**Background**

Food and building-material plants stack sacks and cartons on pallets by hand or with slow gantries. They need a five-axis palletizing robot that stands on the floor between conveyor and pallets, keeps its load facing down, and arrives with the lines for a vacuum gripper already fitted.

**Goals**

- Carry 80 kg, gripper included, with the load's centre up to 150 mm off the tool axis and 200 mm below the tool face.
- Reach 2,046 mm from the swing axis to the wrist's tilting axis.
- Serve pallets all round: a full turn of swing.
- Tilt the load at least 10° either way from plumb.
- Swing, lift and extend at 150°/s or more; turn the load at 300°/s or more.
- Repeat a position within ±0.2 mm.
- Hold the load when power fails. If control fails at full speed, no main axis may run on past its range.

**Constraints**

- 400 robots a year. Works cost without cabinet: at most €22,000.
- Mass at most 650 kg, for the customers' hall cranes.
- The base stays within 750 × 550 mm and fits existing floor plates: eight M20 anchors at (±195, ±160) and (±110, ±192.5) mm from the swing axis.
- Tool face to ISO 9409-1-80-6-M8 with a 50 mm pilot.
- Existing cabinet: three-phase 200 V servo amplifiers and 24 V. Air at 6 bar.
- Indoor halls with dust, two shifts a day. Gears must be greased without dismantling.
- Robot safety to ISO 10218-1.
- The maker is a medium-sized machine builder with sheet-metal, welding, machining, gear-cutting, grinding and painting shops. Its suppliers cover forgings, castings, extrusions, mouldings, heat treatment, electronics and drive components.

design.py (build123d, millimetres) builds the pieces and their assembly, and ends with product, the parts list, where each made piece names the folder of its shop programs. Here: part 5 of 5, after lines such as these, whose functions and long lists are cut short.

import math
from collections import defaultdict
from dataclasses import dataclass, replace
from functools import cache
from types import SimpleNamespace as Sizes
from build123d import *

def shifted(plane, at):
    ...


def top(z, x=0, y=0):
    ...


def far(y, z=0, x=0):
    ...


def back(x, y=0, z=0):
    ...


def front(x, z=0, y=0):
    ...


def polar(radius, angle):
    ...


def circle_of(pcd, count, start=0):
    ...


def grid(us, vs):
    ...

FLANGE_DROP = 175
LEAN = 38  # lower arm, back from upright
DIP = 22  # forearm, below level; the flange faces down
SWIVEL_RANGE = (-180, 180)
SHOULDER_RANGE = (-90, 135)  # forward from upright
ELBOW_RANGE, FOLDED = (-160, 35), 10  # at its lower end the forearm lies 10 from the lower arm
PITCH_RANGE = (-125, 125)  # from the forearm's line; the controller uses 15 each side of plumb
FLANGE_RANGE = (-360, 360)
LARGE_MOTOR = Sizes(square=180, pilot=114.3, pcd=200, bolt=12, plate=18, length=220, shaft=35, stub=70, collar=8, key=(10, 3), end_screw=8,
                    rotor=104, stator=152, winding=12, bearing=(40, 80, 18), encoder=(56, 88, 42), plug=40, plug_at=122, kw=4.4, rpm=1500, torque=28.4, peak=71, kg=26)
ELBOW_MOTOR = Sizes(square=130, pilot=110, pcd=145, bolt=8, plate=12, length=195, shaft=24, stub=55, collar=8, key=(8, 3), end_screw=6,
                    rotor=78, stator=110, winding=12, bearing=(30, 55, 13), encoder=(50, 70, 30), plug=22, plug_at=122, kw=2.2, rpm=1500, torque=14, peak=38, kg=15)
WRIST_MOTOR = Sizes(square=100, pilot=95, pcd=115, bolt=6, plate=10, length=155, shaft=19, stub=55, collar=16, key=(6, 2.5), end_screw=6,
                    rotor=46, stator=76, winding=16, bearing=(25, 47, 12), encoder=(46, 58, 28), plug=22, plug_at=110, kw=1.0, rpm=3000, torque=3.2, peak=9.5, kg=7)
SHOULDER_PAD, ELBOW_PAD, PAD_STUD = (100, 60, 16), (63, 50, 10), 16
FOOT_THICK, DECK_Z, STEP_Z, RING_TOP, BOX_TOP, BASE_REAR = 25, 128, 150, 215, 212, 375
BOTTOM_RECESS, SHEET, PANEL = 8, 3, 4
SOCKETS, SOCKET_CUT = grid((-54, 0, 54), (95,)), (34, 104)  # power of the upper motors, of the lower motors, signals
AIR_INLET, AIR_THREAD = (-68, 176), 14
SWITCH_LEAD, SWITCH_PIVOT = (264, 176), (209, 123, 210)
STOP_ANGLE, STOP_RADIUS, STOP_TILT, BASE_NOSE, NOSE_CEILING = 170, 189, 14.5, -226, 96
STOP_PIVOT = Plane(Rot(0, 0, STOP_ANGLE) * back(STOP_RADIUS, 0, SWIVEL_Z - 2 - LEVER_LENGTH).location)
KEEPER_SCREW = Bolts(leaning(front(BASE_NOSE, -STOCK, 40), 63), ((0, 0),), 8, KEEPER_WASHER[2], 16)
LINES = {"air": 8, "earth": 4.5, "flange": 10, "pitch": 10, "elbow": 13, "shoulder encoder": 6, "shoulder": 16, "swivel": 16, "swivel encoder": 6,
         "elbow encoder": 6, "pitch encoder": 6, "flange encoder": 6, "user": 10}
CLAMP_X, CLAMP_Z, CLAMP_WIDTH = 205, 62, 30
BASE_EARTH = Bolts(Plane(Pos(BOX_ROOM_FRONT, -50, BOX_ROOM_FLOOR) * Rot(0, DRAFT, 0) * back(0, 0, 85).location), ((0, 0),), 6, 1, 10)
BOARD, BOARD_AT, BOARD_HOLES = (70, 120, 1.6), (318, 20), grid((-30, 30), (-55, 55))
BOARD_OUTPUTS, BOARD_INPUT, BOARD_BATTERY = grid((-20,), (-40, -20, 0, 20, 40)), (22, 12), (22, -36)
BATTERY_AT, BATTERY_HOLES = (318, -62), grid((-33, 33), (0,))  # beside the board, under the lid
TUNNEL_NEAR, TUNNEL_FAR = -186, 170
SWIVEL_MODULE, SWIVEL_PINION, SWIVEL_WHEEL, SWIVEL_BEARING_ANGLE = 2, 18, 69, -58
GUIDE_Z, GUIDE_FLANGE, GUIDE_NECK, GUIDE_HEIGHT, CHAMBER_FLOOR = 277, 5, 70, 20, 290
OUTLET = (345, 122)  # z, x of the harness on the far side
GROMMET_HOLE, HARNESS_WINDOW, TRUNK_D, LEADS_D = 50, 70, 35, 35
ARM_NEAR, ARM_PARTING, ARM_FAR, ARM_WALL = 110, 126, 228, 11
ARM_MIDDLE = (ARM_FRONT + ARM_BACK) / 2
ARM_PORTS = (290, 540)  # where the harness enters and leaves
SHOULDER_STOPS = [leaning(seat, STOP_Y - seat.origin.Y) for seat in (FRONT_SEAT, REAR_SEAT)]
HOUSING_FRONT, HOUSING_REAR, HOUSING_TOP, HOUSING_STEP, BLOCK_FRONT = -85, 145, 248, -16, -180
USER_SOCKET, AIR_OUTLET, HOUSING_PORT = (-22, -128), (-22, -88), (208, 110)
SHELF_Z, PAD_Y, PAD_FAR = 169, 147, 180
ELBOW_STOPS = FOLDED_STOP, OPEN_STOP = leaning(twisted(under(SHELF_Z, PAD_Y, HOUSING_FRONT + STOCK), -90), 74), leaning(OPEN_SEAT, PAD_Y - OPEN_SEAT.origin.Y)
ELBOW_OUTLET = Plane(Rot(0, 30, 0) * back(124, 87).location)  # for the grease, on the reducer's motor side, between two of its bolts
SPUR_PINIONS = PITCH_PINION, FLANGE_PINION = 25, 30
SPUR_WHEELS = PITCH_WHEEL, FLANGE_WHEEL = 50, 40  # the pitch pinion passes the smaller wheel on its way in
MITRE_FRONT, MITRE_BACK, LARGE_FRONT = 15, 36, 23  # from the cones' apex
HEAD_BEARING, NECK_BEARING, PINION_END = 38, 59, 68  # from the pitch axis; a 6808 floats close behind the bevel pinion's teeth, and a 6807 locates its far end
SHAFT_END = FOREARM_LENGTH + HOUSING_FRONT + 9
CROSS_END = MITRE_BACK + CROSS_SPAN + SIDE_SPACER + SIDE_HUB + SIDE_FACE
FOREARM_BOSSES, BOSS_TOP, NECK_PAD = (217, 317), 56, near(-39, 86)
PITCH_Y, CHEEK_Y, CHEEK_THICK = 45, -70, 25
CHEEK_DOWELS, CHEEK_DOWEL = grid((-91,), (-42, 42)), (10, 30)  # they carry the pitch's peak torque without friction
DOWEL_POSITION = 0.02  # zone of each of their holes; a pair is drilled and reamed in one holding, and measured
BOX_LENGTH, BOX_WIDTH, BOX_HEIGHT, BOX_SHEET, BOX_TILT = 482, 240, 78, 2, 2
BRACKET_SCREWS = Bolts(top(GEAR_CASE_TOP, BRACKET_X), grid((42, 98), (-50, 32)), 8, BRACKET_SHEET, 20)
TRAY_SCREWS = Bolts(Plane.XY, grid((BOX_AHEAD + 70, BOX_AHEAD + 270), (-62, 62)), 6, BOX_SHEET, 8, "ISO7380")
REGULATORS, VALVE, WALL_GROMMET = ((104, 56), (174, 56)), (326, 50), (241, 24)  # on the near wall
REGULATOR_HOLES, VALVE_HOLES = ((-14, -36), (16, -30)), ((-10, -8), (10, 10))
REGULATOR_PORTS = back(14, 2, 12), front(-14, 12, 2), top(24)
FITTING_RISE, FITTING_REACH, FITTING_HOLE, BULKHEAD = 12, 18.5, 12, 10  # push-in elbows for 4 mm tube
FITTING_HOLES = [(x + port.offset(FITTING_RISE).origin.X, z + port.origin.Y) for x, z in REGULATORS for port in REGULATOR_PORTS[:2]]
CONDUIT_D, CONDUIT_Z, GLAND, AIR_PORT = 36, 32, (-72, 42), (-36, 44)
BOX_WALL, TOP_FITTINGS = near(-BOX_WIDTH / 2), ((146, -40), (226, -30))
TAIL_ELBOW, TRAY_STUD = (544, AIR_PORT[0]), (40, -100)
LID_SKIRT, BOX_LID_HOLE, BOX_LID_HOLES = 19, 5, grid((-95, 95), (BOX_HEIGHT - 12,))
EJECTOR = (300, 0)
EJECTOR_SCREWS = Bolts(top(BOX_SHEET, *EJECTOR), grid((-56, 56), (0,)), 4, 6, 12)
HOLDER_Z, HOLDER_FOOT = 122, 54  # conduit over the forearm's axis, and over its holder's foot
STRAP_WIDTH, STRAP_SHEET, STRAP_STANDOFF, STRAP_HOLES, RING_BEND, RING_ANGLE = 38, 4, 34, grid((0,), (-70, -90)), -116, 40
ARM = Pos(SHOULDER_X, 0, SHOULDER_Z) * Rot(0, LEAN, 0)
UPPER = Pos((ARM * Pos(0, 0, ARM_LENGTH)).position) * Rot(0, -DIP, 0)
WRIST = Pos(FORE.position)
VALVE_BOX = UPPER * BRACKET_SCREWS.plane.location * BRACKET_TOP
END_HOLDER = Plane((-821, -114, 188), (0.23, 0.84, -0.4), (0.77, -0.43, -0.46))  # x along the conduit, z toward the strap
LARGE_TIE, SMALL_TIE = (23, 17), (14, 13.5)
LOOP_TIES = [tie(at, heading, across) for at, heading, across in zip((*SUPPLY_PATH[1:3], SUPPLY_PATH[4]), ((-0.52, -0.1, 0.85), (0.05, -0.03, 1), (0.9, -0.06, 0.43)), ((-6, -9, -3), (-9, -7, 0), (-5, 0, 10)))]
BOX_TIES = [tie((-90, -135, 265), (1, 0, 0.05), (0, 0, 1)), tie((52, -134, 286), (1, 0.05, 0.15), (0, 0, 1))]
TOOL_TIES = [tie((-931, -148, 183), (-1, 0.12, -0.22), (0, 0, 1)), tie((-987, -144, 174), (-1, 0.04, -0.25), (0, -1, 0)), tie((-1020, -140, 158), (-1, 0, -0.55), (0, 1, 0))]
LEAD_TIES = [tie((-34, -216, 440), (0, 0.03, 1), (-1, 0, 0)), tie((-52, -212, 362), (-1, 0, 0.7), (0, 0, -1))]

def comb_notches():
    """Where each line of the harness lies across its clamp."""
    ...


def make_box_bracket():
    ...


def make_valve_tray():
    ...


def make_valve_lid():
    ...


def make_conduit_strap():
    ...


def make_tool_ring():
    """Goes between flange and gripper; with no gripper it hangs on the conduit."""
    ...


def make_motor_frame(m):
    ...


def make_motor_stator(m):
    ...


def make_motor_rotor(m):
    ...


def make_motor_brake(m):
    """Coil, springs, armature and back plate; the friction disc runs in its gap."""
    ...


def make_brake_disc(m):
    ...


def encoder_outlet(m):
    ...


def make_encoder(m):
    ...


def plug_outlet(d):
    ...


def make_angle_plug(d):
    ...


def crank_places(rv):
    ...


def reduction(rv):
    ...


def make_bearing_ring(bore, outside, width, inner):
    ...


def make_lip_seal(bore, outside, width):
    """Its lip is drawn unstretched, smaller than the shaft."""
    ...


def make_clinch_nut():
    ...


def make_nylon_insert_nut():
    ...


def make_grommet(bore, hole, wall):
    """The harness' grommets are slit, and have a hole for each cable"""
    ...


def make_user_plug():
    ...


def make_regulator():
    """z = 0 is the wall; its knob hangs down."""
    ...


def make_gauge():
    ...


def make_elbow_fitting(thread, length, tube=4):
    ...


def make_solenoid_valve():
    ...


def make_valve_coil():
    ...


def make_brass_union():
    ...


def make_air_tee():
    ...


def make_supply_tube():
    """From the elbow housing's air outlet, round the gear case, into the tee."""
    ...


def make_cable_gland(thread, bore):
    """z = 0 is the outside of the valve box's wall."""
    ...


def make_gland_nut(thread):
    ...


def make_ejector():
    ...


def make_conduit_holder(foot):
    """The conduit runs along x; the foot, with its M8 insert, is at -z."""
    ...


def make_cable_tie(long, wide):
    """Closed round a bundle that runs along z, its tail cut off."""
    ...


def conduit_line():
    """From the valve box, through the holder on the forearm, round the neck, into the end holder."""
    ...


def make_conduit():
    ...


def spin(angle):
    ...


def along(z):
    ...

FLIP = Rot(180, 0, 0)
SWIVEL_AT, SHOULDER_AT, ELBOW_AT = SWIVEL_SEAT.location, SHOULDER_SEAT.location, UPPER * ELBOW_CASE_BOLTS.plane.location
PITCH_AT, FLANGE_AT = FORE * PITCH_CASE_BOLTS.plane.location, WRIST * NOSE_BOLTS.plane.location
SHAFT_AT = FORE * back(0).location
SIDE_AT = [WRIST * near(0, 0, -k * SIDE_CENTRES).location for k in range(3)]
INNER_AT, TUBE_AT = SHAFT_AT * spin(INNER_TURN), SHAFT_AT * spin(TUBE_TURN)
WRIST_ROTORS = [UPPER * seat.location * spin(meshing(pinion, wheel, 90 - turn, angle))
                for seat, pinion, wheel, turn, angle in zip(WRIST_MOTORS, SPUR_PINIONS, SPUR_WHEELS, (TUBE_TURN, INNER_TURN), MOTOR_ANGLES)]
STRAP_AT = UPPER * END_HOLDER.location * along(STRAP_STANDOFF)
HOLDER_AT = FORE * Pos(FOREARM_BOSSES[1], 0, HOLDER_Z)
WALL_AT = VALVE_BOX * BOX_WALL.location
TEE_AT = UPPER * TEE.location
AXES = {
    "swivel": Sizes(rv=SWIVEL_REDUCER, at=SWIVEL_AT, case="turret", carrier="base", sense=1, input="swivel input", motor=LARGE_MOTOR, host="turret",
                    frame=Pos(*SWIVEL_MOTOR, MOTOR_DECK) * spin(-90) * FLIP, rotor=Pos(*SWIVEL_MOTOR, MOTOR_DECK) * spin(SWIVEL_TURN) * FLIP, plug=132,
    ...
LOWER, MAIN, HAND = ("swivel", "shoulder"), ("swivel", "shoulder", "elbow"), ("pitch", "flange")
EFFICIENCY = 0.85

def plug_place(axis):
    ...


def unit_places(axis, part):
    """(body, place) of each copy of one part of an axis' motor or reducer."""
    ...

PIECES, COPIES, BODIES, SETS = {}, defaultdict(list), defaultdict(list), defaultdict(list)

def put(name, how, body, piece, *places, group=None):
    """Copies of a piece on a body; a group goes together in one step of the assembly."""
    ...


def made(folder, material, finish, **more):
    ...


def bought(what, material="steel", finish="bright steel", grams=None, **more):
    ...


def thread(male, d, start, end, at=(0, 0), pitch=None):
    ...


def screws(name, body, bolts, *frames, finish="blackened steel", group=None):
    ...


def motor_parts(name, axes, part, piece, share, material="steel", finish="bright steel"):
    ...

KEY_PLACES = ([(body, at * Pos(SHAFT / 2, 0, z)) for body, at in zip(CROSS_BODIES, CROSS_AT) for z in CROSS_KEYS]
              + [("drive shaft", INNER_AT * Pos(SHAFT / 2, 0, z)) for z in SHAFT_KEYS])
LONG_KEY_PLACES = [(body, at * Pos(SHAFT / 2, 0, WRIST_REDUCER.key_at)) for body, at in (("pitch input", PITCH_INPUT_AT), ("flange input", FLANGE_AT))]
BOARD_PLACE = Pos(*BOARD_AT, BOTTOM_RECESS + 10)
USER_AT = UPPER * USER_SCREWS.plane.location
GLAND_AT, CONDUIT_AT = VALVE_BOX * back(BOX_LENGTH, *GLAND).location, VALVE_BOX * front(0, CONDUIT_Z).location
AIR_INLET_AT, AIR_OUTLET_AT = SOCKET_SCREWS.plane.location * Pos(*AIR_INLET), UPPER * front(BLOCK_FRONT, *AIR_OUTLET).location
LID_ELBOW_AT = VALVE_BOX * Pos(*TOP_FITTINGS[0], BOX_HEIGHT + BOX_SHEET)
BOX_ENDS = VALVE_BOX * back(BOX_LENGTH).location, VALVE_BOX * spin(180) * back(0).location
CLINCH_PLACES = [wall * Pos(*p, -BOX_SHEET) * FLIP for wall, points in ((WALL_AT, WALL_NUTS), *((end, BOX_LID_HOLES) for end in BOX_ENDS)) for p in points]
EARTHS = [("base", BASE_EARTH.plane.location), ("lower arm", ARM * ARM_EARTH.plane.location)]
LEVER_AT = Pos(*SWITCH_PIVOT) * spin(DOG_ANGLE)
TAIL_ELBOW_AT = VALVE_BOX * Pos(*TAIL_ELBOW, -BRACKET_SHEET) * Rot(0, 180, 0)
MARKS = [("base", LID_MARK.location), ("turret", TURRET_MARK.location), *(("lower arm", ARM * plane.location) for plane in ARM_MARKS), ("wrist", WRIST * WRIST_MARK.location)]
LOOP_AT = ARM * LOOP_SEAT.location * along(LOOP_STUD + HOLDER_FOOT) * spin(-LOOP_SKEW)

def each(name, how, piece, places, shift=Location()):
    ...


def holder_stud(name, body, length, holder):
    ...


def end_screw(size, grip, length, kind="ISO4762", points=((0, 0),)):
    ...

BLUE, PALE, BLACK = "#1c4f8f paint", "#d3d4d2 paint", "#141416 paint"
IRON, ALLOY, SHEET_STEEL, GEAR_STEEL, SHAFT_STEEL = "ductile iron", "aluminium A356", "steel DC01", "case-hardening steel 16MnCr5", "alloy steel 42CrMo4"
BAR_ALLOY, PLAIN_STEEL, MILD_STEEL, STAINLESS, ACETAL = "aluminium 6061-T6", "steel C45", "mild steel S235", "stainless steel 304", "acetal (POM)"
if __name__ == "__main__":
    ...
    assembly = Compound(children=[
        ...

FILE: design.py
        *motor_parts("Large motor stator", LOWER, "frame", make_motor_stator(LARGE_MOTOR), 0.32, "copper", "copper"),  # Large motor stator
        *motor_parts("Large motor rotor", LOWER, "rotor", make_motor_rotor(LARGE_MOTOR), 0.2),  # Large motor rotor
        *motor_parts("Large motor brake", LOWER, "frame", make_motor_brake(LARGE_MOTOR), 0.08, "steel", "blackened steel"),  # Large motor brake
        *motor_parts("Large motor brake disc", LOWER, "rotor", make_brake_disc(LARGE_MOTOR), 0.01),  # Large motor brake disc
        *motor_parts("Large motor encoder", LOWER, "frame", make_encoder(LARGE_MOTOR), 0.02, "PBT", "black plastic"),  # Large motor encoder
        *motor_parts("Large motor bearing outer ring", LOWER, "outer ring", make_bearing_ring(*LARGE_MOTOR.bearing, False), 0.018),  # Large motor bearing outer ring
        *motor_parts("Large motor bearing inner ring", LOWER, "inner ring", make_bearing_ring(*LARGE_MOTOR.bearing, True), 0.009),  # Large motor bearing inner ring
        *motor_parts("Large motor seal", LOWER, "shaft seal", make_lip_seal(LARGE_MOTOR.bearing[0], LARGE_MOTOR.bearing[0] + 12, 7), 0.001, "rubber FKM", "black rubber"),  # Large motor seal
        *motor_parts("Large motor plug", LOWER, "plug", make_angle_plug(LARGE_MOTOR.plug), 0.015, "aluminium", "#2b2c30 paint"),  # Large motor plug
        *motor_parts("Elbow motor frame", ["elbow"], "frame", make_motor_frame(ELBOW_MOTOR), 0.3, "aluminium", BLACK),  # Elbow motor frame
        *motor_parts("Elbow motor stator", ["elbow"], "frame", make_motor_stator(ELBOW_MOTOR), 0.32, "copper", "copper"),  # Elbow motor stator
        *motor_parts("Elbow motor rotor", ["elbow"], "rotor", make_motor_rotor(ELBOW_MOTOR), 0.2),  # Elbow motor rotor
        *motor_parts("Elbow motor brake", ["elbow"], "frame", make_motor_brake(ELBOW_MOTOR), 0.08, "steel", "blackened steel"),  # Elbow motor brake
        *motor_parts("Elbow motor brake disc", ["elbow"], "rotor", make_brake_disc(ELBOW_MOTOR), 0.01),  # Elbow motor brake disc
        *motor_parts("Elbow motor encoder", ["elbow"], "frame", make_encoder(ELBOW_MOTOR), 0.02, "PBT", "black plastic"),  # Elbow motor encoder
        *motor_parts("Elbow motor bearing outer ring", ["elbow"], "outer ring", make_bearing_ring(*ELBOW_MOTOR.bearing, False), 0.018),  # Elbow motor bearing outer ring
        *motor_parts("Elbow motor bearing inner ring", ["elbow"], "inner ring", make_bearing_ring(*ELBOW_MOTOR.bearing, True), 0.009),  # Elbow motor bearing inner ring
        *motor_parts("Elbow motor seal", ["elbow"], "shaft seal", make_lip_seal(ELBOW_MOTOR.bearing[0], ELBOW_MOTOR.bearing[0] + 12, 7), 0.001, "rubber FKM", "black rubber"),  # Elbow motor seal
        *motor_parts("Elbow motor plug", ["elbow"], "plug", make_angle_plug(ELBOW_MOTOR.plug), 0.015, "aluminium", "#2b2c30 paint"),  # Elbow motor plug

        *motor_parts("Wrist motor frame", HAND, "frame", make_motor_frame(WRIST_MOTOR), 0.3, "aluminium", BLACK),  # Wrist motor frame
        *motor_parts("Wrist motor stator", HAND, "frame", make_motor_stator(WRIST_MOTOR), 0.32, "copper", "copper"),  # Wrist motor stator
        *motor_parts("Wrist motor rotor", HAND, "rotor", make_motor_rotor(WRIST_MOTOR), 0.2),  # Wrist motor rotor
        *motor_parts("Wrist motor brake", HAND, "frame", make_motor_brake(WRIST_MOTOR), 0.08, "steel", "blackened steel"),  # Wrist motor brake
        *motor_parts("Wrist motor brake disc", HAND, "rotor", make_brake_disc(WRIST_MOTOR), 0.01),  # Wrist motor brake disc
        *motor_parts("Wrist motor encoder", HAND, "frame", make_encoder(WRIST_MOTOR), 0.02, "PBT", "black plastic"),  # Wrist motor encoder
        *motor_parts("Wrist motor bearing outer ring", HAND, "outer ring", make_bearing_ring(*WRIST_MOTOR.bearing, False), 0.018),  # Wrist motor bearing outer ring
        *motor_parts("Wrist motor bearing inner ring", HAND, "inner ring", make_bearing_ring(*WRIST_MOTOR.bearing, True), 0.009),  # Wrist motor bearing inner ring
        *motor_parts("Wrist motor seal", HAND, "shaft seal", make_lip_seal(WRIST_MOTOR.bearing[0], WRIST_MOTOR.bearing[0] + 12, 7), 0.001, "rubber FKM", "black rubber"),  # Wrist motor seal
        *motor_parts("Wrist motor plug", HAND, "plug", make_angle_plug(WRIST_MOTOR.plug), 0.015, "aluminium", "#2b2c30 paint"),  # Wrist motor plug
        *put("Box bracket", made("box_bracket", MILD_STEEL, PALE), "upper arm", make_box_bracket(), UPPER * BRACKET_SCREWS.plane.location),  # Box bracket
        *screws("Bracket screw", "upper arm", BRACKET_SCREWS, UPPER),  # Bracket screw
        *put("Valve tray", made("valve_tray", SHEET_STEEL, PALE), "upper arm", make_valve_tray(), VALVE_BOX),  # Valve tray
        *put("Clinch nut", {"bought": "CLINCH M4"}, "upper arm", make_clinch_nut(), *CLINCH_PLACES),  # Clinch nut
        *screws("Tray screw", "upper arm", TRAY_SCREWS, VALVE_BOX),  # Tray screw
        *screws("Tray stud", "upper arm", end_screw(5, BOX_SHEET, 30, "ISO7380", (TRAY_STUD,)), VALVE_BOX, finish="zinc steel"),  # Tray stud
        *put("Tray stud nut", {"bought": "ISO7040 M5"}, "upper arm", make_nylon_insert_nut(), VALVE_BOX * Pos(*TRAY_STUD) * FLIP),  # Tray stud nut
        *put("Tail elbow", bought("push-in bulkhead elbow M14x1, 8 mm tube", "brass", "nickel", 55, threads=[thread(True, AIR_THREAD, 0, -12, pitch=1)]), "upper arm", make_elbow_fitting(AIR_THREAD, 12, 8), TAIL_ELBOW_AT),  # Tail elbow
        *put("Valve lid", made("valve_lid", SHEET_STEEL, PALE), "upper arm", make_valve_lid(), VALVE_BOX),  # Valve lid
        *screws("Valve lid screw", "upper arm", end_screw(4, BOX_SHEET, 8, "ISO7380", BOX_LID_HOLES), *BOX_ENDS, finish="zinc steel"),  # Valve lid screw
        *put("Ejector", bought("vacuum ejector on its manifold, with 24 V valves and vacuum switch", "aluminium", "grey plastic", 420), "upper arm", make_ejector(), VALVE_BOX * EJECTOR_SCREWS.plane.location),  # Ejector
        *screws("Ejector screw", "upper arm", EJECTOR_SCREWS, VALVE_BOX),  # Ejector screw
        *put("Regulator", bought("miniature pressure regulator 7 bar, M5 ports", "PBT", "#2a2b31 plastic", 55, threads=[{**thread(False, 5, 0, 0), "from": port.origin, "to": port.offset(-6).origin} for port in REGULATOR_PORTS]), "upper arm", make_regulator(), *(WALL_AT * Pos(*p) for p in REGULATORS)),  # Regulator
        *put("Gauge", bought("pressure gauge 10 bar, M5", "steel", "chrome", 20, threads=[thread(True, 5, 24, 20)]), "upper arm", make_gauge(), *(WALL_AT * Pos(*p) for p in REGULATORS)),  # Gauge
        *put("Regulator elbow", bought("push-in elbow M5, 4 mm tube", "PBT", "#2f6fb5 plastic", 4, threads=[thread(True, 5, 0, -4)]), "upper arm", make_elbow_fitting(5, 4), *(WALL_AT * Pos(*p) * side.location * spin(turn) for p in REGULATORS for side, turn in zip(REGULATOR_PORTS, (-90, 180)))),  # Regulator elbow
        *screws("Regulator screw", "upper arm", end_screw(4, 4, 10, "ISO7380", REGULATOR_HOLES), *(WALL_AT * Pos(*p) for p in REGULATORS), finish="zinc steel"),  # Regulator screw
        *put("Solenoid valve", bought("solenoid valve 2/2, normally shut, 24 V 2 W, with unions", "aluminium", "#c9c9c6 paint", 110), "upper arm", make_solenoid_valve(), WALL_AT * Pos(*VALVE)),  # Solenoid valve
        *put("Valve coil", bought("solenoid valve 2/2, normally shut, 24 V 2 W, with unions", "PBT", "#77767c plastic", 90), "upper arm", make_valve_coil(), WALL_AT * Pos(*VALVE)),  # Valve coil
        *put("Valve union", bought("solenoid valve 2/2, normally shut, 24 V 2 W, with unions", "brass", "brass", 22), "upper arm", make_brass_union(), *(WALL_AT * Pos(*VALVE) * side.location for side in (back(17, -6, 13), front(-17, 13, 2)))),  # Valve union
        *screws("Valve screw", "upper arm", end_screw(4, 26, 30, points=VALVE_HOLES), WALL_AT * Pos(*VALVE)),  # Valve screw
        *put("Box grommet", bought("rubber grommet 17 x 20 x 2", "rubber", "black rubber", 2), "upper arm", make_grommet(17, 20, BOX_SHEET), WALL_AT * Pos(*WALL_GROMMET, -BOX_SHEET), VALVE_BOX * Pos(*TOP_FITTINGS[1], BOX_HEIGHT), VALVE_BOX * back(BOX_LENGTH - BOX_SHEET, *AIR_PORT).location),  # Box grommet
        *put("Lid elbow", bought("push-in bulkhead elbow M10x1, 4 mm tube", "PBT", "white plastic", 8, threads=[thread(True, BULKHEAD, 0, -12, pitch=1)]), "upper arm", make_elbow_fitting(BULKHEAD, 12), LID_ELBOW_AT),  # Lid elbow
        *put("Lid elbow nut", bought("lock nut M10x1", "brass", "nickel", 6, threads=[thread(False, BULKHEAD, 0, -5, pitch=1)]), "upper arm", make_gland_nut(BULKHEAD), LID_ELBOW_AT * along(-BOX_SHEET)),  # Lid elbow nut
        *put("Cable gland", bought("cable gland M25x1.5", "PA6", "light grey plastic", 25, threads=[thread(True, 25, 0, -9, pitch=1.5)]), "upper arm", make_cable_gland(25, 14.2), GLAND_AT),  # Cable gland
        *put("Cable gland nut", bought("gland lock nut M25x1.5", "PA6", "light grey plastic", 5, threads=[thread(False, 25, 0, -5, pitch=1.5)]), "upper arm", make_gland_nut(25), GLAND_AT * along(-BOX_SHEET)),  # Cable gland nut
        *put("Conduit gland", bought("conduit gland M40x1.5 with locking clip", "PA6", "black plastic", 40, threads=[thread(True, 40, 0, -9, pitch=1.5)]), "upper arm", make_cable_gland(40, CONDUIT_D), CONDUIT_AT),  # Conduit gland
        *put("Conduit gland nut", bought("gland lock nut M40x1.5", "PA6", "black plastic", 5, threads=[thread(False, 40, 0, -5, pitch=1.5)]), "upper arm", make_gland_nut(40), CONDUIT_AT * along(-BOX_SHEET)),  # Conduit gland nut
        *put("User plug", bought("circular cable plug, 24 pins, keyed, 24 V 5 A", "aluminium", "#3c3b36 paint", 110, threads=[thread(False, 28, 7, 17, pitch=1.5)]), "upper arm", make_user_plug(), USER_AT),  # User plug
        *put("Supply tube", bought("pneumatic hose 8 x 5, 10 bar", "TPU", "#62b6e4 plastic", 18, flexible=True), "upper arm", make_supply_tube(), UPPER),  # Supply tube
        *put("Air tee", bought("push-in tee, 8 mm tube", "brass", "nickel", 60), "upper arm", make_air_tee(), TEE_AT),  # Air tee
        *holder_stud("Holder stud", "upper arm", HOLDER_Z - HOLDER_FOOT - BOSS_TOP, HOLDER_AT),  # Holder stud
        *each("Conduit holder", bought("conduit holder 36, tall foot", "PA6", "black plastic", 130, threads=[thread(False, 8, -HOLDER_FOOT, 13 - HOLDER_FOOT)]), make_conduit_holder(HOLDER_FOOT), [("upper arm", HOLDER_AT), ("lower arm", LOOP_AT)]),  # Conduit holder
        *put("End holder", bought("conduit end clamp 36", "PA6", "black plastic", 100, threads=[thread(False, 8, -STRAP_STANDOFF, 13 - STRAP_STANDOFF)]), "upper arm", make_conduit_holder(STRAP_STANDOFF), UPPER * END_HOLDER.location * FLIP),  # End holder
        *put("Conduit", bought("corrugated conduit hose 36", "PA6", "black plastic", 190, flexible=True), "upper arm", make_conduit(), UPPER),  # Conduit
        *put("Conduit strap", made("conduit_strap", MILD_STEEL, "#3b3c40 paint"), "upper arm", make_conduit_strap(), STRAP_AT),  # Conduit strap
        *screws("Strap screw", "upper arm", end_screw(8, STRAP_SHEET, 16), STRAP_AT, finish="zinc steel"),  # Strap screw
        *put("Tool ring", made("tool_ring", MILD_STEEL, "zinc steel"), "upper arm", make_tool_ring(), STRAP_AT * Pos(0, RING_BEND, STRAP_SHEET)),  # Tool ring
        *screws("Tool ring screw", "upper arm", end_screw(5, STRAP_SHEET, 16, "ISO7380", STRAP_HOLES), STRAP_AT * along(STRAP_SHEET)),  # Tool ring screw
        *put("Tool ring nut", {"bought": "ISO7040 M5"}, "upper arm", make_nylon_insert_nut(), *(STRAP_AT * Pos(*p) * FLIP for p in STRAP_HOLES)),  # Tool ring nut
        *put("Cable tie", bought("cable tie 3.6 x 140", "PA6", "black plastic", 0.5, flexible=True), "upper arm", make_cable_tie(*LARGE_TIE), *(UPPER * at.location for at in (*(shifted(at, (7.5, 0)) for at in LOOP_TIES), *BOX_TIES, TOOL_TIES[1]))),  # Cable tie
        *put("Tube tie", bought("cable tie 3.6 x 100", "PA6", "black plastic", 0.4, flexible=True), "upper arm", make_cable_tie(*SMALL_TIE), *(UPPER * at.location for at in TOOL_TIES[::2])),  # Tube tie
        *put("Lead tie", bought("cable tie 3.6 x 140, natural", "PA6", "white plastic", 0.5, flexible=True), "turret", make_cable_tie(*LARGE_TIE), *(at.location for at in LEAD_TIES)),  # Lead tie
    ])

    def hinge(name, on, moves, frame, way=1, span=None):
        plane = Plane(frame)
        return {"name": name, "type": "hinge", "on": on, "moves": moves, "at": plane.origin, "axis": plane.z_dir * way, **({"range": span} if span else {})}

    def couple(follows, drive, ratio, *between, **more):
        return {"follows": follows, "drive": drive, "ratio": ratio, "between": between, **more}

    def part(group, word):
        return next(copy for copy in SETS[group] if word in copy)

    def gearing(axis):
        """Hinges and couples of what turns inside an axis' reducer."""
        a, rv = AXES[axis], AXES[axis].rv
        carrier = part(f"{axis} reducer", "carrier")
        shaft = next(copy for copy in BODIES[a.input] if "reducer" in PIECES[copy.rpartition("-")[0]].get("bought", ""))
        yield hinge(a.input, a.case, a.input, a.at), couple(a.input, axis, a.sense * reduction(rv), shaft, carrier, unit=True)
        for body, place in unit_places(axis, "crank") if rv.planet else []:
            yield hinge(body, a.carrier, body, place), couple(body, a.input, -rv.pins / reduction(rv), BODIES[body][0], shaft, unit=True)
        for body, place in unit_places(axis, "needles")[::len(crank_places(rv))]:
            crank, ratio, eccentric = (f"{axis} crank 1", -1, BODIES[f"{axis} crank 1"][0]) if rv.planet else (a.input, rv.pins / reduction(rv), shaft)
            yield hinge(body, crank, body, place), couple(body, crank, ratio, BODIES[body][0], eccentric, unit=True)

    inner_joints, inner_couples = zip(*(pair for axis in AXES for pair in gearing(axis)))
    elbow_now, pitch_now = ELBOW_RANGE[0] + 90 - LEAN - DIP - FOLDED, DIP - 90

    def drive(axis):
        a = AXES[axis]
        gain = abs(reduction(a.rv)) * a.stage * EFFICIENCY
        return {"joint": axis, "by": [part(f"{axis} motor", "stator"), part(f"{axis} motor", "rotor")], "rated": round(a.motor.torque * gain),
                "peak": round(a.motor.peak * gain), "speed": a.speed, "brake": True, **({"with": "pitch"} if axis == "flange" else {})}

    # ------------------------------------------------------------ order of assembly
    def names(what):
        """A copy, all copies of a piece, a unit, a group built aside, or a list of these."""
        if not isinstance(what, str):
            return [copy for item in what for copy in names(item)]
        return COPIES.get(what) or SETS.get(what) or [what]

    def steps(way, travel, *items):
        return [{"put": names(item), "from": way, "travel": travel} for item in items]

    def start(what):
        return [{"put": names(what)}]

    def aside(name, *lists):
        return [{"group": name, "steps": [step for some in lists for step in some]}]

    def some(name, *numbers):
        return [f"{name}-{n}" for n in numbers]

    up, behind, beyond = Vector(0, 0, 1), Vector(1, 0, 0), Vector(0, 1, 0)
    rear, above, box_rear, box_up = Plane(UPPER).x_dir, Plane(UPPER).z_dir, Plane(VALVE_BOX).x_dir, Plane(VALVE_BOX).z_dir

    def key(n):
        return steps(Plane(KEY_PLACES[n - 1][1]).x_dir, 8, f"Key-{n}")

    def long_key(n):
        return steps(Plane(LONG_KEY_PLACES[n - 1][1]).x_dir, 8, f"Long key-{n}")

    def end(way, n):
        return steps(way, 140, f"End screw-{n}")

    def screwed_on(copy, seat):
        return [{"put": [copy], "path": [seat.z_dir * (PAD_STUD + 2), beyond * 120]}]

    def mark(n):
        return steps(Plane(MARKS[n - 1][1]).z_dir, 40, f"Zero mark-{n}", some("Zero mark screw", 2 * n - 1, 2 * n))

    def cross_shaft(n):
        return aside(f"cross shaft {n}", start(f"Cross shaft-{n}"), steps(beyond, 40, f"bearing 6001-{2 * n - 1}", f"Shim ring-{n + 1}"), steps(-beyond, 40, f"bearing 6001-{2 * n}", f"Side spacer-{n}"), key(2 * n - 1), key(2 * n))

    def regulator(n):
        return aside(f"regulator {n}", start(f"Regulator-{n}"), steps(box_rear, 30, f"Regulator elbow-{2 * n - 1}"), steps(-box_rear, 30, f"Regulator elbow-{2 * n}"), steps(-beyond, 30, f"Gauge-{n}"))

    # The base is on a stand that is open below. The harness is drawn in before the covers go on, and each gear room is greased as it is closed
    order = [
        *start("Base"),
        *steps(beyond, 60, ["Overrun switch", "Switch lever"], ["Switch screw", "Grease nipple-4"]),
        *steps(up, 130, "Stop lever"),
        *steps(STOP_PIVOT.z_dir, 80, "Stop lever pin"),
        *steps(KEEPER_SCREW.plane.z_dir, 40, "Keeper washer", "Keeper screw"),
        *steps(BASE_EARTH.plane.z_dir, 160, "Earth lug-1", "Earth screw-1"),
        *aside("swivel reducer unit", start("swivel reducer"), steps(up, 60, "Swivel wheel", "Swivel wheel screw", "bearing 6814-1")),
        *aside("turret", start("Turret"), steps(-up, 140, "Harness guide", ["Tube seal", "bearing 6909-1"], ["Pinion circlip", "Large case O-ring-1"], "@swivel reducer unit", ["Swivel case bolt", "Switch dog", "Stop screw"])),
        *steps(up, 200, "@turret"),
        *steps(-up, 320, "Swivel carrier bolt", "Cable tube O-ring", "Cable tube", "Cable tube screw"),
        *aside("swivel drive", start("swivel motor"), steps(-up, 200, "Swivel pinion", "Swivel pinion screw")),
        *steps(up, 560, "Large motor O-ring-1", "@swivel drive", "Swivel motor bolt", ["Lifting eye", *some("Grease nipple", 1, 2)], "Nipple cap"),
        *(step for n, seat in enumerate(SHOULDER_STOPS, 1) for step in screwed_on(f"Stop pad-{n}", seat)),
        *steps(beyond, 220, "Flush plug-1", "Large case O-ring-2", "shoulder reducer", "Shoulder case bolt", "Lower arm", "Shoulder carrier bolt"),
        *aside("shoulder drive", start("shoulder motor"), steps(beyond, 120, "Shoulder input gear", "Shoulder input screw")),
        *steps(-beyond, 400, "Large motor O-ring-2", "@shoulder drive", "Shoulder motor bolt", "Earth lug-2", "Earth screw-2", ["Arm cover", "Grease plug-3"], "Arm cover screw"),
        *mark(2), *mark(3), *mark(4),
        *steps(beyond, 120, "Harness cover", "Harness cover screw", "Harness grommet"),
        *aside("elbow", start("Elbow housing"), steps(beyond, 120, "Elbow case O-ring", "elbow reducer", "Elbow case bolt", "Housing grommet"),
               screwed_on("Elbow pad-2", Plane(UPPER * OPEN_STOP.location)), steps(-rear, 120, some("Blanking screw", 1, 2)), steps(above, 20, "Blanking screw-3"),
               steps(Plane(UPPER * ELBOW_OUTLET.location).z_dir, 120, "Flush plug-8")),
        *steps(-beyond, 200, "@elbow"),
        *steps(beyond, 120, "Elbow carrier bolt", ["Grease plug-1", "Grease nipple-3"], "Shoulder loop stud", "Conduit holder-2"),
        *aside("elbow drive", start("elbow motor"), steps(beyond, 120, "Elbow input gear", "Elbow input screw")),
        *steps(-beyond, 360, "Elbow motor O-ring", "@elbow drive", "Elbow motor bolt"),
        *aside("bevel pinion", start("Pitch bevel pinion"), steps(rear, 40, "bearing 6808-1", "bearing 6807-1"), steps(-rear, 40, "bearing 6201-1")),
        *aside("drive shaft", start("Drive shaft"), steps(-Plane(INNER_AT).x_dir, 30, "Steady bush"), key(6), steps(rear, 60, "Flange wheel", "Shaft circlip", "bearing 6001-5")),
        *cross_shaft(1),
        *cross_shaft(2),
        *aside("pitch unit", start("pitch reducer"), steps(-beyond, 40, "Shim ring-5"), long_key(1), steps(-beyond, 40, "Pitch bevel wheel"), end(-beyond, 7)),
        *aside("flange unit", start("flange reducer"), steps(up, 40, "Shim ring-4"), long_key(2), steps(up, 40, "Small mitre-4"), end(up, 4)),
        *aside("wrist", start("Wrist body"), steps(-beyond, 60, ["Idler pin", "Wrist seal"]), [{"put": ["Small mitre-3"], "path": [beyond * 4, up * -80]}], steps(-beyond, 80, "@cross shaft 2", "Cross circlip-2"),
               [{"put": ["End screw-3"], "path": [beyond * 10, up * -80]}],
               steps(-up, 90, "Wrist case O-ring-2", "@flange unit", "Nose ring", "Nose bolt", "Tool flange", ["Tool flange bolt", "Flange plug"]), steps(behind, 20, "Flush plug-4"), steps(beyond, 60, "Flush plug-9"), mark(5)),
        *aside("wrist cover", start("Wrist cover"), steps(-behind, 20, some("Flush plug", 6, 7))),
        *aside("gear case", start("Gear case"), screwed_on("Elbow pad-1", Plane(UPPER * FOLDED_STOP.location)), steps(beyond, 100, some("Flush plug", 2, 3)),
               steps(-rear, 100, "Dowel-3", "Root collar", "Collar bolt", "Dowel-4", "Root spacer", "Dowel-5"), steps(above, 80, "Spacer block", "Spacer block screw"),
               steps(rear, 100, "Drive tube seal-2"), steps(-rear, 340, "Drive tube"), steps(rear, 100, "bearing 6005-1", "Tube circlip", "Pitch wheel", "Wheel circlip")),
        *aside("forearm", start("Forearm"), steps(-rear, 200, "Drive tube seal-1"), [{"put": ["@bevel pinion"], "path": [rear * -41, beyond * 120]}], steps(above, 60, "Neck screw-1"), steps(-above, 60, ["Neck screw-2", "Flush plug-5"]),
               steps(rear, 620, "@gear case"),
               [{"put": some("Root bolt", 3 * k + 1, 3 * k + 2, 3 * k + 3), "path": [rear * -240, above.rotate(Axis((0, 0, 0), -rear), 45 + 90 * k) * 200]} for k in range(4)],
               steps(rear, 960, "@drive shaft"),
               steps(-rear, 120, "Shim ring-1"), [{"put": ["Key-5"], "path": [Plane(INNER_AT).x_dir * 4, rear * -120]}], steps(-rear, 120, "Small mitre-1"), end(-rear, 1),
               [{"put": ["Small mitre-2"], "path": [rear * -2.4, beyond * 1.6, rear * -9.8, beyond * 120]}],
               steps(-beyond, 80, "@cross shaft 1", "Cross circlip-1", "Seal race"), end(beyond, 2), steps(-rear, 60, "Sealing cap"),
               steps(beyond, 90, "Wrist case O-ring-1", "@pitch unit", "Pitch case bolt"),
               [{"put": ["@wrist"], "path": [beyond * -49, up * -220]}], steps(-beyond, 80, "bearing 6908-1"),
               steps(beyond, 90, "Cheek dowel", "Side cheek", ["Side cheek bolt", "Pitch carrier bolt", "Grease plug-2"]),
               aside("idler", start("Idler"), steps(-beyond, 30, "Idler bearing")), steps(-beyond, 60, "Side gear", "@idler", "Idler washer"), end(-beyond, 5), end(-beyond, 6),
               steps(-beyond, 60, "@wrist cover", "Wrist cover screw")),
        *steps(-rear, 200, some("Dowel", 1, 2), "@forearm"),
        {"put": some("Gear case bolt", 1, 2), "path": [rear * -180, above * -40, beyond * -500]},
        {"put": some("Gear case bolt", 3, 4, 5), "path": [rear * -180, above * 200]},
        *steps(-rear, 200, ["User socket", "Air fitting-2"], "User socket screw"),
        *(step for n, axis, pinion in zip((1, 2), HAND, ("Pitch pinion", "Wrist pinion")) for step in
          aside(f"{axis} drive", start(f"{axis} motor"), steps(-rear, 70, pinion, f"Pinion washer-{n}", f"Pinion screw-{n}")) + steps(rear, 320, f"Wrist motor O-ring-{n}", f"@{axis} drive")),
        *steps(rear, 260, "Wrist motor bolt", "Rear box", "Rear box screw"),
        *steps(-beyond, 80, ["Side cover", "Side plate", "Lead grommet"], ["Side cover screw", "Side plate screw"]),
        *aside("bottom", start("Bottom plate"), steps(up, 50, ["Board post", "Battery pack"], "Backup board", ["Board screw", "Battery screw"])),
        *aside("clamp", start("Clamp bar"), steps(up, 30, *some("Harness comb", 3, 4))),
        *steps(-up, 100, *some("Harness comb", 1, 2), "@clamp", "Clamp screw", "@bottom", "Bottom plate screw"),
        *aside("panel", start("Socket plate"), steps(behind, 80, ["Upper power socket", "Lower power socket", "Multipole socket", "Air fitting-1"], "Socket screw"), steps(-behind, 30, "Air fitting nut")),
        *steps(behind, 80, "Socket gasket", "@panel", "Socket plate screw"),
        *steps(up, 60, "Lid gasket", "Box lid", "Lid screw"), *mark(1),
        *aside("bracket", start("Box bracket"), steps(-box_up, 30, "Tail elbow")),
        *steps(above, 120, "@bracket", "Bracket screw"),
        *aside("tray", start("Valve tray"), steps(beyond, 20, COPIES["Clinch nut"][:-4]), steps(-box_rear, 20, COPIES["Clinch nut"][-4:-2]), steps(box_rear, 20, COPIES["Clinch nut"][-2:]),
               steps(box_up, 100, "Tray stud"), steps(-box_up, 30, "Tray stud nut")),
        *steps(box_up, 120, "@tray", "Tray screw", "Ejector", "Ejector screw"),
        *regulator(1),
        *regulator(2),
        *steps(-beyond, 60, "@regulator 1", "@regulator 2", ["Solenoid valve", "Valve coil", "Valve union"], ["Regulator screw", "Valve screw", "Box grommet-1"]),
        *steps(box_rear, 40, ["Cable gland", "Box grommet-3"]),
        *steps(-box_rear, 40, "Conduit gland"),
        {"put": ["Cable gland nut-1"], "path": [box_rear * -15, box_up * 90]},
        {"put": ["Conduit gland nut-1"], "path": [box_rear * 15, box_up * 90]},
        *aside("lid", start("Valve lid"), steps(box_up, 30, ["Lid elbow", "Box grommet-2"]), steps(-box_up, 30, "Lid elbow nut")),
        *steps(box_up, 60, "@lid"),
        *steps(box_rear, 40, some("Valve lid screw", 1, 2)),
        *steps(-box_rear, 40, some("Valve lid screw", 3, 4)),
        *steps(above, 60, "Holder stud", "Conduit holder-1"),
        {"put": ["Conduit-1"], "in_place": "threaded"},
        *steps(-Plane(STRAP_AT).x_dir, 60, "End holder"),
        *steps(Plane(STRAP_AT).z_dir, 25, "Conduit strap", "Strap screw", "Tool ring", "Tool ring screw"),
        {"put": names("Tool ring nut"), "path": [Plane(STRAP_AT).z_dir * -9, Plane(STRAP_AT).x_dir * -80]},
        *steps(-rear, 40, "User plug"),
        {"put": ["Supply tube-1"], "in_place": "threaded"},
        {"put": ["Air tee-1"], "path": [Plane(TEE_AT).x_dir * 16, beyond * -120]},
        {"put": names(["Cable tie", "Tube tie", "Lead tie"]), "in_place": "tied"},
    ]

    # ------------------------------------------------------------ cables and tubes
    def route(body, frame, *stations):
        """Stations (x, y, z) or (x, y, z, heading); without a heading the cable runs on from its last station to its next."""
        plane, points = Plane(frame), [Vector(s[:3]) for s in stations]
        ways = [Vector(s[3]) if len(s) > 3 else points[min(k + 1, len(points) - 1)] - points[max(k - 1, 0)] for k, s in enumerate(stations)]
        return [(body, plane.from_local_coords(p), (plane.from_local_coords(w) - plane.origin).normalized()) for p, w in zip(points, ways)]

    def lane(way, u, v):
        """One cable of a bundle."""
        side, out = Vector(0, 1, 0), []
        for (body, point, heading), (_, _, before) in zip(way, way[:1] + way):
            side -= (before + heading) * (side.dot(heading) / (1 + before.dot(heading)))
            out.append((body, point + side * u + heading.cross(side) * v, heading))
        return out

    def cable(d, finish, *ways):
        return {"d": d, "finish": finish, "through": [station for way in ways for station in way]}

    def in_base(*stations):
        return route("base", Location(), *stations)

    def in_turret(*stations):
        return route("turret", Location(), *stations)

    def on_top(*stations):
        return route("upper arm", UPPER, *stations)

    def in_box(*stations):
        return route("upper arm", VALVE_BOX, *stations)

    def tied(ties, u, v, where=on_top):
        """Straight through each tie, from edge to edge."""
        return where(*((*at.from_local_coords((u, v, w)), at.z_dir) for at in ties for w in (-2, 2)))

    FWD, AFT, NEAR, FAR, DOWN, UP = (-1, 0, 0), (1, 0, 0), (0, -1, 0), (0, 1, 0), (0, 0, -1), (0, 0, 1)
    SHEATH, GREY, AIR, EARTH = "black rubber", "grey plastic", "#62b6e4 plastic", "green plastic"

    def from_socket(n, rise):
        return in_base((BASE_REAR + PANEL - 22, SOCKETS[n][0], SOCKETS[n][1] + rise, FWD))

    def from_board(n):
        return route("base", BOARD_PLACE, (*BOARD_OUTPUTS[n], BOARD[2], UP))

    def line(name, finish, source, *ways):
        """One line of the harness, from its source through its notch of the clamp."""
        return cable(LINES[name], finish, source, in_base(*((CLAMP_X + side * CLAMP_WIDTH / 2, comb_notches()[name], CLAMP_Z, FWD) for side in (1, -1))), *ways)

    def into_plug(axis):
        return route(AXES[axis].host, plug_place(axis), (*plug_outlet(AXES[axis].motor.plug), FWD))

    def into_encoder(axis):
        return route(AXES[axis].host, AXES[axis].frame, (*encoder_outlet(AXES[axis].motor), FAR))

    def into_lug(n):
        return route(*EARTHS[n], (30, 0, 3.5, FWD), (18.5, 0, 3, FWD))

    def laid_up(core, *others):
        """The places of cables in a round bundle: one in the middle, the others side by side round it."""
        halves = [math.degrees(math.asin(d / (core + d))) + 1 for d in others]
        return [(0, 0), *(polar((core + d) / 2, 2 * sum(halves[:k]) + halves[k]) for k, d in enumerate(others))]

    # The loops over shoulder and elbow are sleeved, and flex on 3.5 diameters or more through their joints' ranges. The shoulder's runs from the turret's grommet to a holder on the arm's hub;
    # the elbow's is one free arch from grommet to grommet, which takes the joint's turn as twist
    (low_port, high_port), (outlet_z, outlet_x), (port_z, port_x) = ARM_PORTS, OUTLET, HOUSING_PORT
    shoulder_loop = [*in_turret((outlet_x, TUNNEL_FAR + 8, outlet_z, FAR), (77, 363, 307, (-0.55, 0.8, -0.2))), *route("lower arm", ARM, (35, 413, -83, (-0.65, -0.45, 0.6))),
                     *route("lower arm", LOOP_AT, (-18, 0, 0, AFT), (18, 0, 0, AFT)), *route("lower arm", ARM, (ARM_MIDDLE, ARM_FAR + 9, low_port, NEAR))]
    elbow_loop = [*route("lower arm", ARM, (ARM_MIDDLE, ARM_FAR + 9, high_port, FAR), (-64, 455, 617, (-0.1, 0.75, 0.7))),
                  *on_top((45, 440, 158, (0.5, -0.75, 0.4)), (port_x, PAD_FAR + 4, port_z, NEAR))]
    to_arm = [*in_base((62, 0, 34, FWD), (-9.5, 0, 108, UP)),
              *in_turret((-9.5, 0, CHAMBER_FLOOR, UP), (50, 6, 352, (1, 0.25, 0.1)), (outlet_x, 95, outlet_z, FAR)), *shoulder_loop,
              *route("lower arm", ARM, (ARM_MIDDLE, ARM_FAR - 6, low_port, NEAR), (ARM_MIDDLE, 160, low_port + 62, UP))]
    trunk = [*to_arm, *route("lower arm", ARM, (ARM_MIDDLE, 160, high_port - 62, UP), (ARM_MIDDLE, ARM_FAR - 6, high_port, FAR)), *elbow_loop,
             *on_top((port_x, 92, port_z, NEAR), (158, 36, 195, (1, -0.35, -0.2)), (206, -20, 172, (0, -1, -0.2)))]
    lanes = [lane(trunk, *p) for p in laid_up(13, 10, 10, 6, 6, 6, 10, 4.5, 8)]
    lower_way = [*in_base((66, 0, 59, FWD), (13.5, 0, 112, UP)), *in_turret((13.5, 0, 286, UP), (-14, -70, 354, (-0.1, -1, 0)), (-8, -136, 340, NEAR), (-8, -162, 340, NEAR))]
    side_by_side, bunched = ((8.2, 0), (-8.2, 0), (19.5, 7.5), (-19.5, 7.5)), ((8.2, 0), (-8.2, 0), (0, -9), (0, 9))  # in the cable tube, in the grommet
    lower_lanes = [lane(lower_way, *p)[:-3] + lane(lower_way, *q)[-3:] for p, q in zip(side_by_side, bunched)]
    hose = conduit_line()
    hose_way = on_top(*((*(hose @ (k / 40)), hose % (k / 40)) for k in range(41)))
    hoses = [lane(hose_way, *p) for p in circle_of(14, 5)]
    wall, (grommet_x, grommet_z) = -BOX_WIDTH / 2, WALL_GROMMET
    tube_ends = [tied(TOOL_TIES[2:], 3, 0) + on_top((-1064, -136, 134, (-1, 0, -0.5))), tied(TOOL_TIES[2:], -3, 0) + on_top((-1074, -141, 131), (-1118, -138, 129)),
                 on_top((-1020, -137, 178), (-1044, -135, 186)), on_top((-1030, -142, 172), (-1069, -139, 172))]

    # Supply, all but the battery from the cabinet, which holds the breakers, the amplifiers, the brake outputs and the two-channel stop circuit that opens the servo contactors:
    #   200 V three-phase, middle socket: swivel and shoulder motors, 40 A rated and 100 A peak each, on its 100 A contacts; cables 1 and 2 (4 x 6 mm2, 90 C, and a brake pair).
    #   200 V three-phase, near socket: elbow motor 18 A (49 A peak) on the 70 A contacts, cable 3 (4 x 2.5 mm2); pitch and flange motors 6 A (17 A peak)
    #     on the 40 A contacts, cables 4 and 5 (4 x 0.75 mm2); each with a brake pair. The motors' earth cores end on the sockets' frames.
    #   24 V brakes, 1.1 A each on the large motors and 0.5 A on the others, from the cabinet's brake outputs through the 16 A contacts and those pairs.
    #   24 V encoder feed, 0.15 A, and the serial pairs, 12 contacts of the far socket: cable 6 to the backup board, whose step-down converter makes 5.1 V, 0.6 A in all;
    #     cables 7 to 11, on latched plugs, take that on to the five encoders, of which the farthest gets 5.0 V.
    #   3.6 V encoder backup, 0.1 mA each: cable 12 from the battery to the board, and a third pair in cables 7 to 11 to the encoders' battery pins, which get 3.3 V.
    #   24 V signals, 2 A, far socket: cable 13 to the overrun switch (stop circuit, 4 contacts), cables 14 and 15 (24 contacts) to the ejector's valves and vacuum switch, 16 on to the solenoid.
    #   Earth: cable 17 to the base, 18 to the lower arm, each on bare metal; turret and elbow housing through the fourth core of each motor's cable.
    # The harness is of torsion cable for 360 degrees a metre each way. It is gripped by the clamp in the base and by the turret's grommets, so no twist or pull reaches a plug.
    # Between them it lies loose and greased for 0.6 m or more, and its bow under the cable tube gives the 10 that a half turn draws in.
    # Air at 6 bar goes from the base's inlet to the elbow housing and the tee. One branch feeds the ejector's manifold, which feeds both regulators, takes their air back,
    # and draws vacuum through four tubes in the conduit. The other goes through the solenoid valve and, in a tube of its own, on to the tool, where it blows the load free.
    cables = [
        line("swivel", SHEATH, from_socket(1, 20), lower_lanes[0], in_turret((-18, -214, 392, (-0.45, -0.15, 1))), tied(LEAD_TIES[:1], 3.2, 0, in_turret), into_plug("swivel")),
        line("shoulder", SHEATH, from_socket(1, -10), lower_lanes[1], tied(LEAD_TIES[1:], 3.2, 0, in_turret), into_plug("shoulder")),
        line("elbow", SHEATH, from_socket(0, 27), lanes[0], on_top((175, -105, 105), (95, -128, 24), (72, -134, -42), (36, -126, -86, (-1, 0.3, -0.45))), into_plug("elbow")),
        line("pitch", SHEATH, from_socket(0, 6), lanes[1], on_top((150, -74, 186, (-1, 0, 0.2))), into_plug("pitch")),
        line("flange", SHEATH, from_socket(0, -12), lanes[2], on_top((208, -62, 130, DOWN), (190, -10, 92, (-0.5, 0.85, 0)), (120, 37, 96, FWD)), into_plug("flange")),
        cable(8, GREY, from_socket(2, 22), in_base((322, 46, 84, DOWN)), route("base", BOARD_PLACE, (*BOARD_INPUT, BOARD[2], DOWN))),

        line("swivel encoder", SHEATH, from_board(1), lower_lanes[2], tied(LEAD_TIES[:1], -8, 0, in_turret), in_turret((30, -240, 500), (112, -200, 570), (142, -130, 645), (112, -124, 676, FWD)), into_encoder("swivel")),
        line("shoulder encoder", SHEATH, from_board(0), lower_lanes[3], tied(LEAD_TIES[1:], -8, 0, in_turret), in_turret((-72, -218, 410, UP), (-70, -216, 460, UP)), into_encoder("shoulder")),
        line("elbow encoder", GREY, from_board(2), lanes[3], on_top((180, -90, 80), (98, -110, 22), (66, -120, -20, (-0.8, -0.5, -0.8))), into_encoder("elbow")),
        line("pitch encoder", GREY, from_board(3), lanes[4], on_top((175, -105, 152), (120, -131, 145, FWD)), into_encoder("pitch")),
        line("flange encoder", GREY, from_board(4), lanes[5], on_top((220, -48, 138, DOWN), (196, 14, 114, (-0.5, 0.8, 0.1)), (156, 68, 142), (119, 88, 146, FWD)), into_encoder("flange")),
        cable(3, SHEATH, in_base((BATTERY_AT[0] + 14, BATTERY_AT[1], BOTTOM_RECESS + 22, UP), (336, -39, 50, FAR)), route("base", BOARD_PLACE, (*BOARD_BATTERY, BOARD[2], DOWN))),
        cable(5, SHEATH, from_socket(2, 40), in_base((290, 52, 168, (-1, 0, 0.4)), (SWITCH_LEAD[0], 82, SWITCH_LEAD[1], FAR), (SWITCH_LEAD[0], 110, SWITCH_LEAD[1], FAR))),
        line("user", GREY, from_socket(2, 0), lanes[6], on_top((185, -110, 125), (110, -132, 55), (30, -156, 5, (-1, 0, -0.4)), (-40, -156, -17, (-1, 0, -0.2)), (-166, USER_SOCKET[1], USER_SOCKET[0], FWD))),
        cable(14, GREY, on_top((BLOCK_FRONT - 17, USER_SOCKET[1], USER_SOCKET[0], FWD), (BLOCK_FRONT - 104, USER_SOCKET[1], USER_SOCKET[0], FWD)), tied(LOOP_TIES, 11.5, 0),
              on_top((-253, -133, 291, AFT), (-181, -134, 283)), tied(BOX_TIES, 4, 0), on_top((150, -118, 286, (1, 0.3, 0))),
              in_box((BOX_LENGTH + 72, -90, 12, (0, 0.5, 1)), (BOX_LENGTH + 28, *GLAND, FWD), (BOX_LENGTH - 14, *GLAND, FWD), (EJECTOR[0] + 48, 0, 30, FWD))),
        cable(6, GREY, in_box((EJECTOR[0] - 36, -18, 18, NEAR), (grommet_x, wall + 10, grommet_z - 4.5, NEAR), (grommet_x, wall - 6, grommet_z - 4.5, NEAR)),
              on_top((-150, -160, 290, (-0.3, -0.1, -1)), (-118, -168, 246, AFT)), in_box((VALVE[0] - 46, wall - 14, VALVE[1] - 62, (0, 0.8, 1)))),
        cable(4.5, EARTH, from_socket(1, 42), in_base((285, 18, 143, FWD)), into_lug(0)),
        line("earth", EARTH, from_socket(0, -40), lanes[7][:len(to_arm)], into_lug(1)),
        line("air", AIR, in_base((BASE_REAR + PANEL - 2, *AIR_INLET, FWD), (BASE_REAR - 16, *AIR_INLET, FWD), (300, -70, 112, (-0.6, 0, -1))), lanes[8],
              on_top((188, -112, 138, (-0.8, -0.4, -0.5)), (110, -132, 75), (10, -138, 44, (-1, 0, -0.2)), (-48, -132, 2, (-0.6, 0.2, -0.8)), (-105, -108, -32), (-160, AIR_OUTLET[1], AIR_OUTLET[0], FWD), (BLOCK_FRONT + 2, AIR_OUTLET[1], AIR_OUTLET[0], FWD))),
        cable(8, AIR, route("upper arm", TEE_AT, (22, 0, 0, AFT), (42, 0, 0, AFT)), tied(BOX_TIES, -6, 4), route("upper arm", TAIL_ELBOW_AT, (24, 0, FITTING_RISE, FWD), (4, 0, FITTING_RISE, FWD))),
        cable(8, AIR, route("upper arm", TAIL_ELBOW_AT, (0, 0, -12, DOWN)), in_box((BOX_LENGTH + 20, *AIR_PORT, FWD), (BOX_LENGTH - 14, *AIR_PORT, FWD), (EJECTOR[0] + 48, 8, 14, FWD))),
        cable(8, AIR, route("upper arm", TEE_AT, (0, 0, -24, DOWN), (0, 0, -40, DOWN)), on_top((-222, -136, 175), (-220, -136, 124), (-188, -136, 96, AFT), (-152, -136, 122), (-138, -138, 175), (-124, -141, 236)),
              tied(BOX_TIES, -6, -4), on_top((132, -136, 282, AFT), (169, -136, 322, UP), (128, -134, 372, (-1, 0, 0.2)), (70, -133, 366)),
              in_box((VALVE[0] + 40, wall - 13, VALVE[1] - 6, FWD), (VALVE[0] + 25, wall - 13, VALVE[1] - 6, FWD))),
        cable(8, AIR, in_box((VALVE[0] - 30, wall - 13, VALVE[1] + 2, FWD), (grommet_x + 21, wall - 25, grommet_z + 13, (-1, 0, -0.6)),
                             (grommet_x, wall - 3, grommet_z + 3.5, FAR), (grommet_x, wall + 12, grommet_z + 3.5, FAR), (150, -16, 20, (-1, 0.3, 0))), hoses[0],
              on_top((-862, -162, 204), (-930, -160, 196, (-1, 0.05, -0.3))), tied(TOOL_TIES[1:2], 7, 0), on_top((-1030, -152, 118, (-0.4, 0.1, -1)), (-1046, -138, 39), (-1038, -135, -51), (-1018, -135, -121))),
        *(cable(4, AIR, in_box((x, wall - 8, z, FAR), (x, wall + 14, z, FAR), (EJECTOR[0] - 48, 1 - 5 * k, 34, AFT))) for k, (x, z) in enumerate(sorted(FITTING_HOLES))),
        cable(4, AIR, route("upper arm", LID_ELBOW_AT, (0, 0, -12, DOWN)), in_box((176, -18, 52, (1, 0.7, 0)), (EJECTOR[0] - 48, 8, 44, AFT))),
        cable(4, AIR, route("upper arm", LID_ELBOW_AT, (4, 0, FITTING_RISE, AFT), (30, 0, FITTING_RISE, AFT)),
              in_box((TOP_FITTINGS[1][0] - 20, TOP_FITTINGS[1][1], BOX_HEIGHT + 27, AFT), (*TOP_FITTINGS[1], BOX_HEIGHT + 4, DOWN), (EJECTOR[0] - 48, 0, 44, AFT))),
        *(cable(6, AIR, in_box((EJECTOR[0] - 48, 2 * v, 19 + 2 * u, FWD)), way, on_top((-864, -160 + v, 191 + u, (-1, -0.1, 0))), tied(TOOL_TIES[:1], u, v), tied(TOOL_TIES[1:2], -4 - v, u), end)
          for (u, v), way, end in zip(grid((-3, 3), (3, -3)), hoses[1:], tube_ends)),
        *(cable(TRUNK_D, GREY, loop) for loop in (shoulder_loop, elbow_loop)),  # the sleeves
    ]

    def dowel_pair(plane):
        return {"features": [{"at": plane.from_local_coords(p), "size": "H7", "position": DOWEL_POSITION} for p in CHEEK_DOWELS]}

    product = {
        "name": "Five-axis palletizing robot, 80 kg, with vacuum dress pack",
        "yearly": 400,
        "pieces": PIECES,
        "bodies": BODIES,
        # Screws go in with a locking sealant, and the carriers' faces and the flat joints round the gearing get liquid gasket; neither is drawn
        "joins": [
            ["Tube seal-1", "Turret-1", "press"], ["Sealing cap-1", "Forearm-1", "press"], ["Harness guide-1", "Turret-1", "press"], ["Idler bearing-1", "Idler-1", "press"],
            ["Bearing 6909 outer ring-1", "Turret-1", "press"], ["Bearing 6201 outer ring-1", "Pitch bevel pinion-1", "press"],
            ["Bearing 6908 inner ring-1", "Forearm-1", "press"], ["Seal race-1", "Forearm-1", "press"], ["Idler pin-1", "Wrist body-1", "press"],
            ["Drive tube seal-1", "Forearm-1", "press"], ["Drive tube seal-2", "Gear case-1", "press"], ["Wrist seal-1", "Wrist body-1", "press"],
            ["Bearing 6001 inner ring-5", "Drive shaft-1", "press"], ["Stop lever pin-1", "Base-1", "press"], ["Nipple cap-1", "Grease nipple-1", "press"],
            *([copy, "Wrist body-1", "press"] for copy in COPIES["Cheek dowel"]),
            ["Bearing 6814 inner ring-1", "Swivel wheel-1", "press"], ["Bearing 6005 inner ring-1", "Drive tube-1", "press"],
            ["Bearing 6807 inner ring-1", "Pitch bevel pinion-1", "press"], ["Bearing 6808 inner ring-1", "Pitch bevel pinion-1", "press"],
            *([copy, "Valve tray-1", "press"] for copy in COPIES["Clinch nut"]),
            ["Steady bush-1", "Drive shaft-1", "snap"],
            ["Pinion circlip-1", "Turret-1", "clamp"], ["Tube circlip-1", "Gear case-1", "clamp"], ["Cross circlip-1", "Forearm-1", "clamp"], ["Cross circlip-2", "Wrist body-1", "clamp"],
            *([copy, jaw, "glue"] for copy, jaw in zip(COPIES["Harness comb"], ("Base-1", "Base-1", "Clamp bar-1", "Clamp bar-1"))),  # so they stay while the lines are laid in
            ["Supply tube-1", "Air fitting-2", "press"], ["Supply tube-1", "Air tee-1", "press"],  # pushed in by hand, and held by the fittings' collets
            ["End holder-1", "Conduit-1", "clamp"], ["Conduit gland-1", "Conduit-1", "clamp"],
        ],
        "joints": [
            hinge("swivel", "base", "turret", SWIVEL_AT, -1, SWIVEL_RANGE),
            hinge("shoulder", "turret", "lower arm", SHOULDER_AT, -1, [limit + LEAN for limit in SHOULDER_RANGE]),
            hinge("elbow", "lower arm", "upper arm", ELBOW_AT, 1, [limit - elbow_now for limit in ELBOW_RANGE]),
            hinge("pitch", "upper arm", "wrist", PITCH_AT, 1, [limit - pitch_now for limit in PITCH_RANGE]),
            hinge("flange", "wrist", "tool flange", FLANGE_AT, 1, FLANGE_RANGE),
            *inner_joints,
            hinge("swivel rotor", "turret", "swivel rotor", AXES["swivel"].rotor),
            hinge("drive tube", "upper arm", "drive tube", SHAFT_AT * along(NECK_BEARING)),
            hinge("pitch rotor", "upper arm", "pitch rotor", WRIST_ROTORS[0], -1),
            hinge("lower cross shaft", "wrist", "lower cross shaft", SIDE_AT[2] * along(MITRE_BACK)),
            hinge("idler", "wrist", "idler", SIDE_AT[1] * along(CROSS_END)),
            hinge("upper cross shaft", "upper arm", "upper cross shaft", SIDE_AT[0] * along(MITRE_BACK)),
            hinge("drive shaft", "upper arm", "drive shaft", SHAFT_AT * along(SHAFT_END)),
            hinge("flange rotor", "upper arm", "flange rotor", WRIST_ROTORS[1], -1),
            hinge("switch lever", "base", "switch lever", LEVER_AT, 1, (0, 60)),
            {**hinge("stop lever", "base", "stop lever", STOP_PIVOT.location, -1, (0, 2 * STOP_TILT)), "holds_by": "load"},
        ],
        "stops": [{"joint": "stop lever", "at": at, "between": ["Stop lever-1", "Base-1"]} for at in (0, 2 * STOP_TILT)],
        "followers": [
            {"joint": "switch lever", "between": ["Switch lever-1", "Switch dog-1"], "toward": -1},  # it swings as far the other way, and its spring centres it
            {"joint": "stop lever", "between": ["Stop lever-1", "Stop screw-1"], "pushed": True},
        ],
        "couples": [
            *inner_couples,
            couple("swivel rotor", "swivel input", -SWIVEL_WHEEL / SWIVEL_PINION, "Swivel pinion-1", "Swivel wheel-1"),
            couple("drive tube", "pitch input", -1, "Pitch bevel pinion-1", "Pitch bevel wheel-1"),
            couple("pitch rotor", "drive tube", -PITCH_WHEEL / PITCH_PINION, "Pitch pinion-1", "Pitch wheel-1"),
            couple("lower cross shaft", "flange input", -1, "Small mitre-3", "Small mitre-4"),
            couple("idler", "lower cross shaft", -1, "Idler-1", "Side gear-2"),
            couple("upper cross shaft", "idler", -1, "Side gear-1", "Idler-1"),  # it turns by the pitch's angle as well, which the flange motor adds
            couple("drive shaft", "upper cross shaft", -1, "Small mitre-1", "Small mitre-2"),
            couple("flange rotor", "drive shaft", -FLANGE_WHEEL / FLANGE_PINION, "Wrist pinion-1", "Flange wheel-1"),
        ],
        "drives": [drive(axis) for axis in AXES],
        "tools": [{"on": "Tool flange-1", "at": (WRIST * along(-FLANGE_DROP)).position, "payload_kg": 80}],
        "carries": [{"on": ["Tool flange-1"], "newtons": 785}],
        "bends": [["Conduit-1", copy] for copy in ("Wrist body-1", "Wrist reducer case-2", "Nose ring-1")],
        "tolerances": {"Wrist body": dowel_pair(far(PITCH_Y).offset(-5)), "Side cheek": dowel_pair(top(5))},
        "cables": cables,
        "order": order,
        "show": [
            {"move": {"swivel": -40, "shoulder": 70, "elbow": 52, "pitch": 18}, "seconds": 1.6},
            {"move": {"shoulder": 45, "elbow": 65, "pitch": -20}, "seconds": 1},
            {"move": {"swivel": 70, "flange": 360}, "seconds": 1.6},
            {"move": {"shoulder": 85, "elbow": 78, "pitch": 7}, "seconds": 1.2},
            {"move": {"swivel": 0, "shoulder": 0, "elbow": 0, "pitch": 0, "flange": 0}, "seconds": 1.6},
        ],
        "stands": False,
        "mounted": ["Base-1"],
        "spec": {
            "grams": 560000,
            "mates": [["Tool flange-1", "PCD 80"]],
            "flows": [{"of": "air", "bar": 6, "in": (AIR_OUTLET_AT * along(-12)).position, "out": (TEE_AT * Pos(34, 0, 0)).position, "bore": 4}],
        },
    }
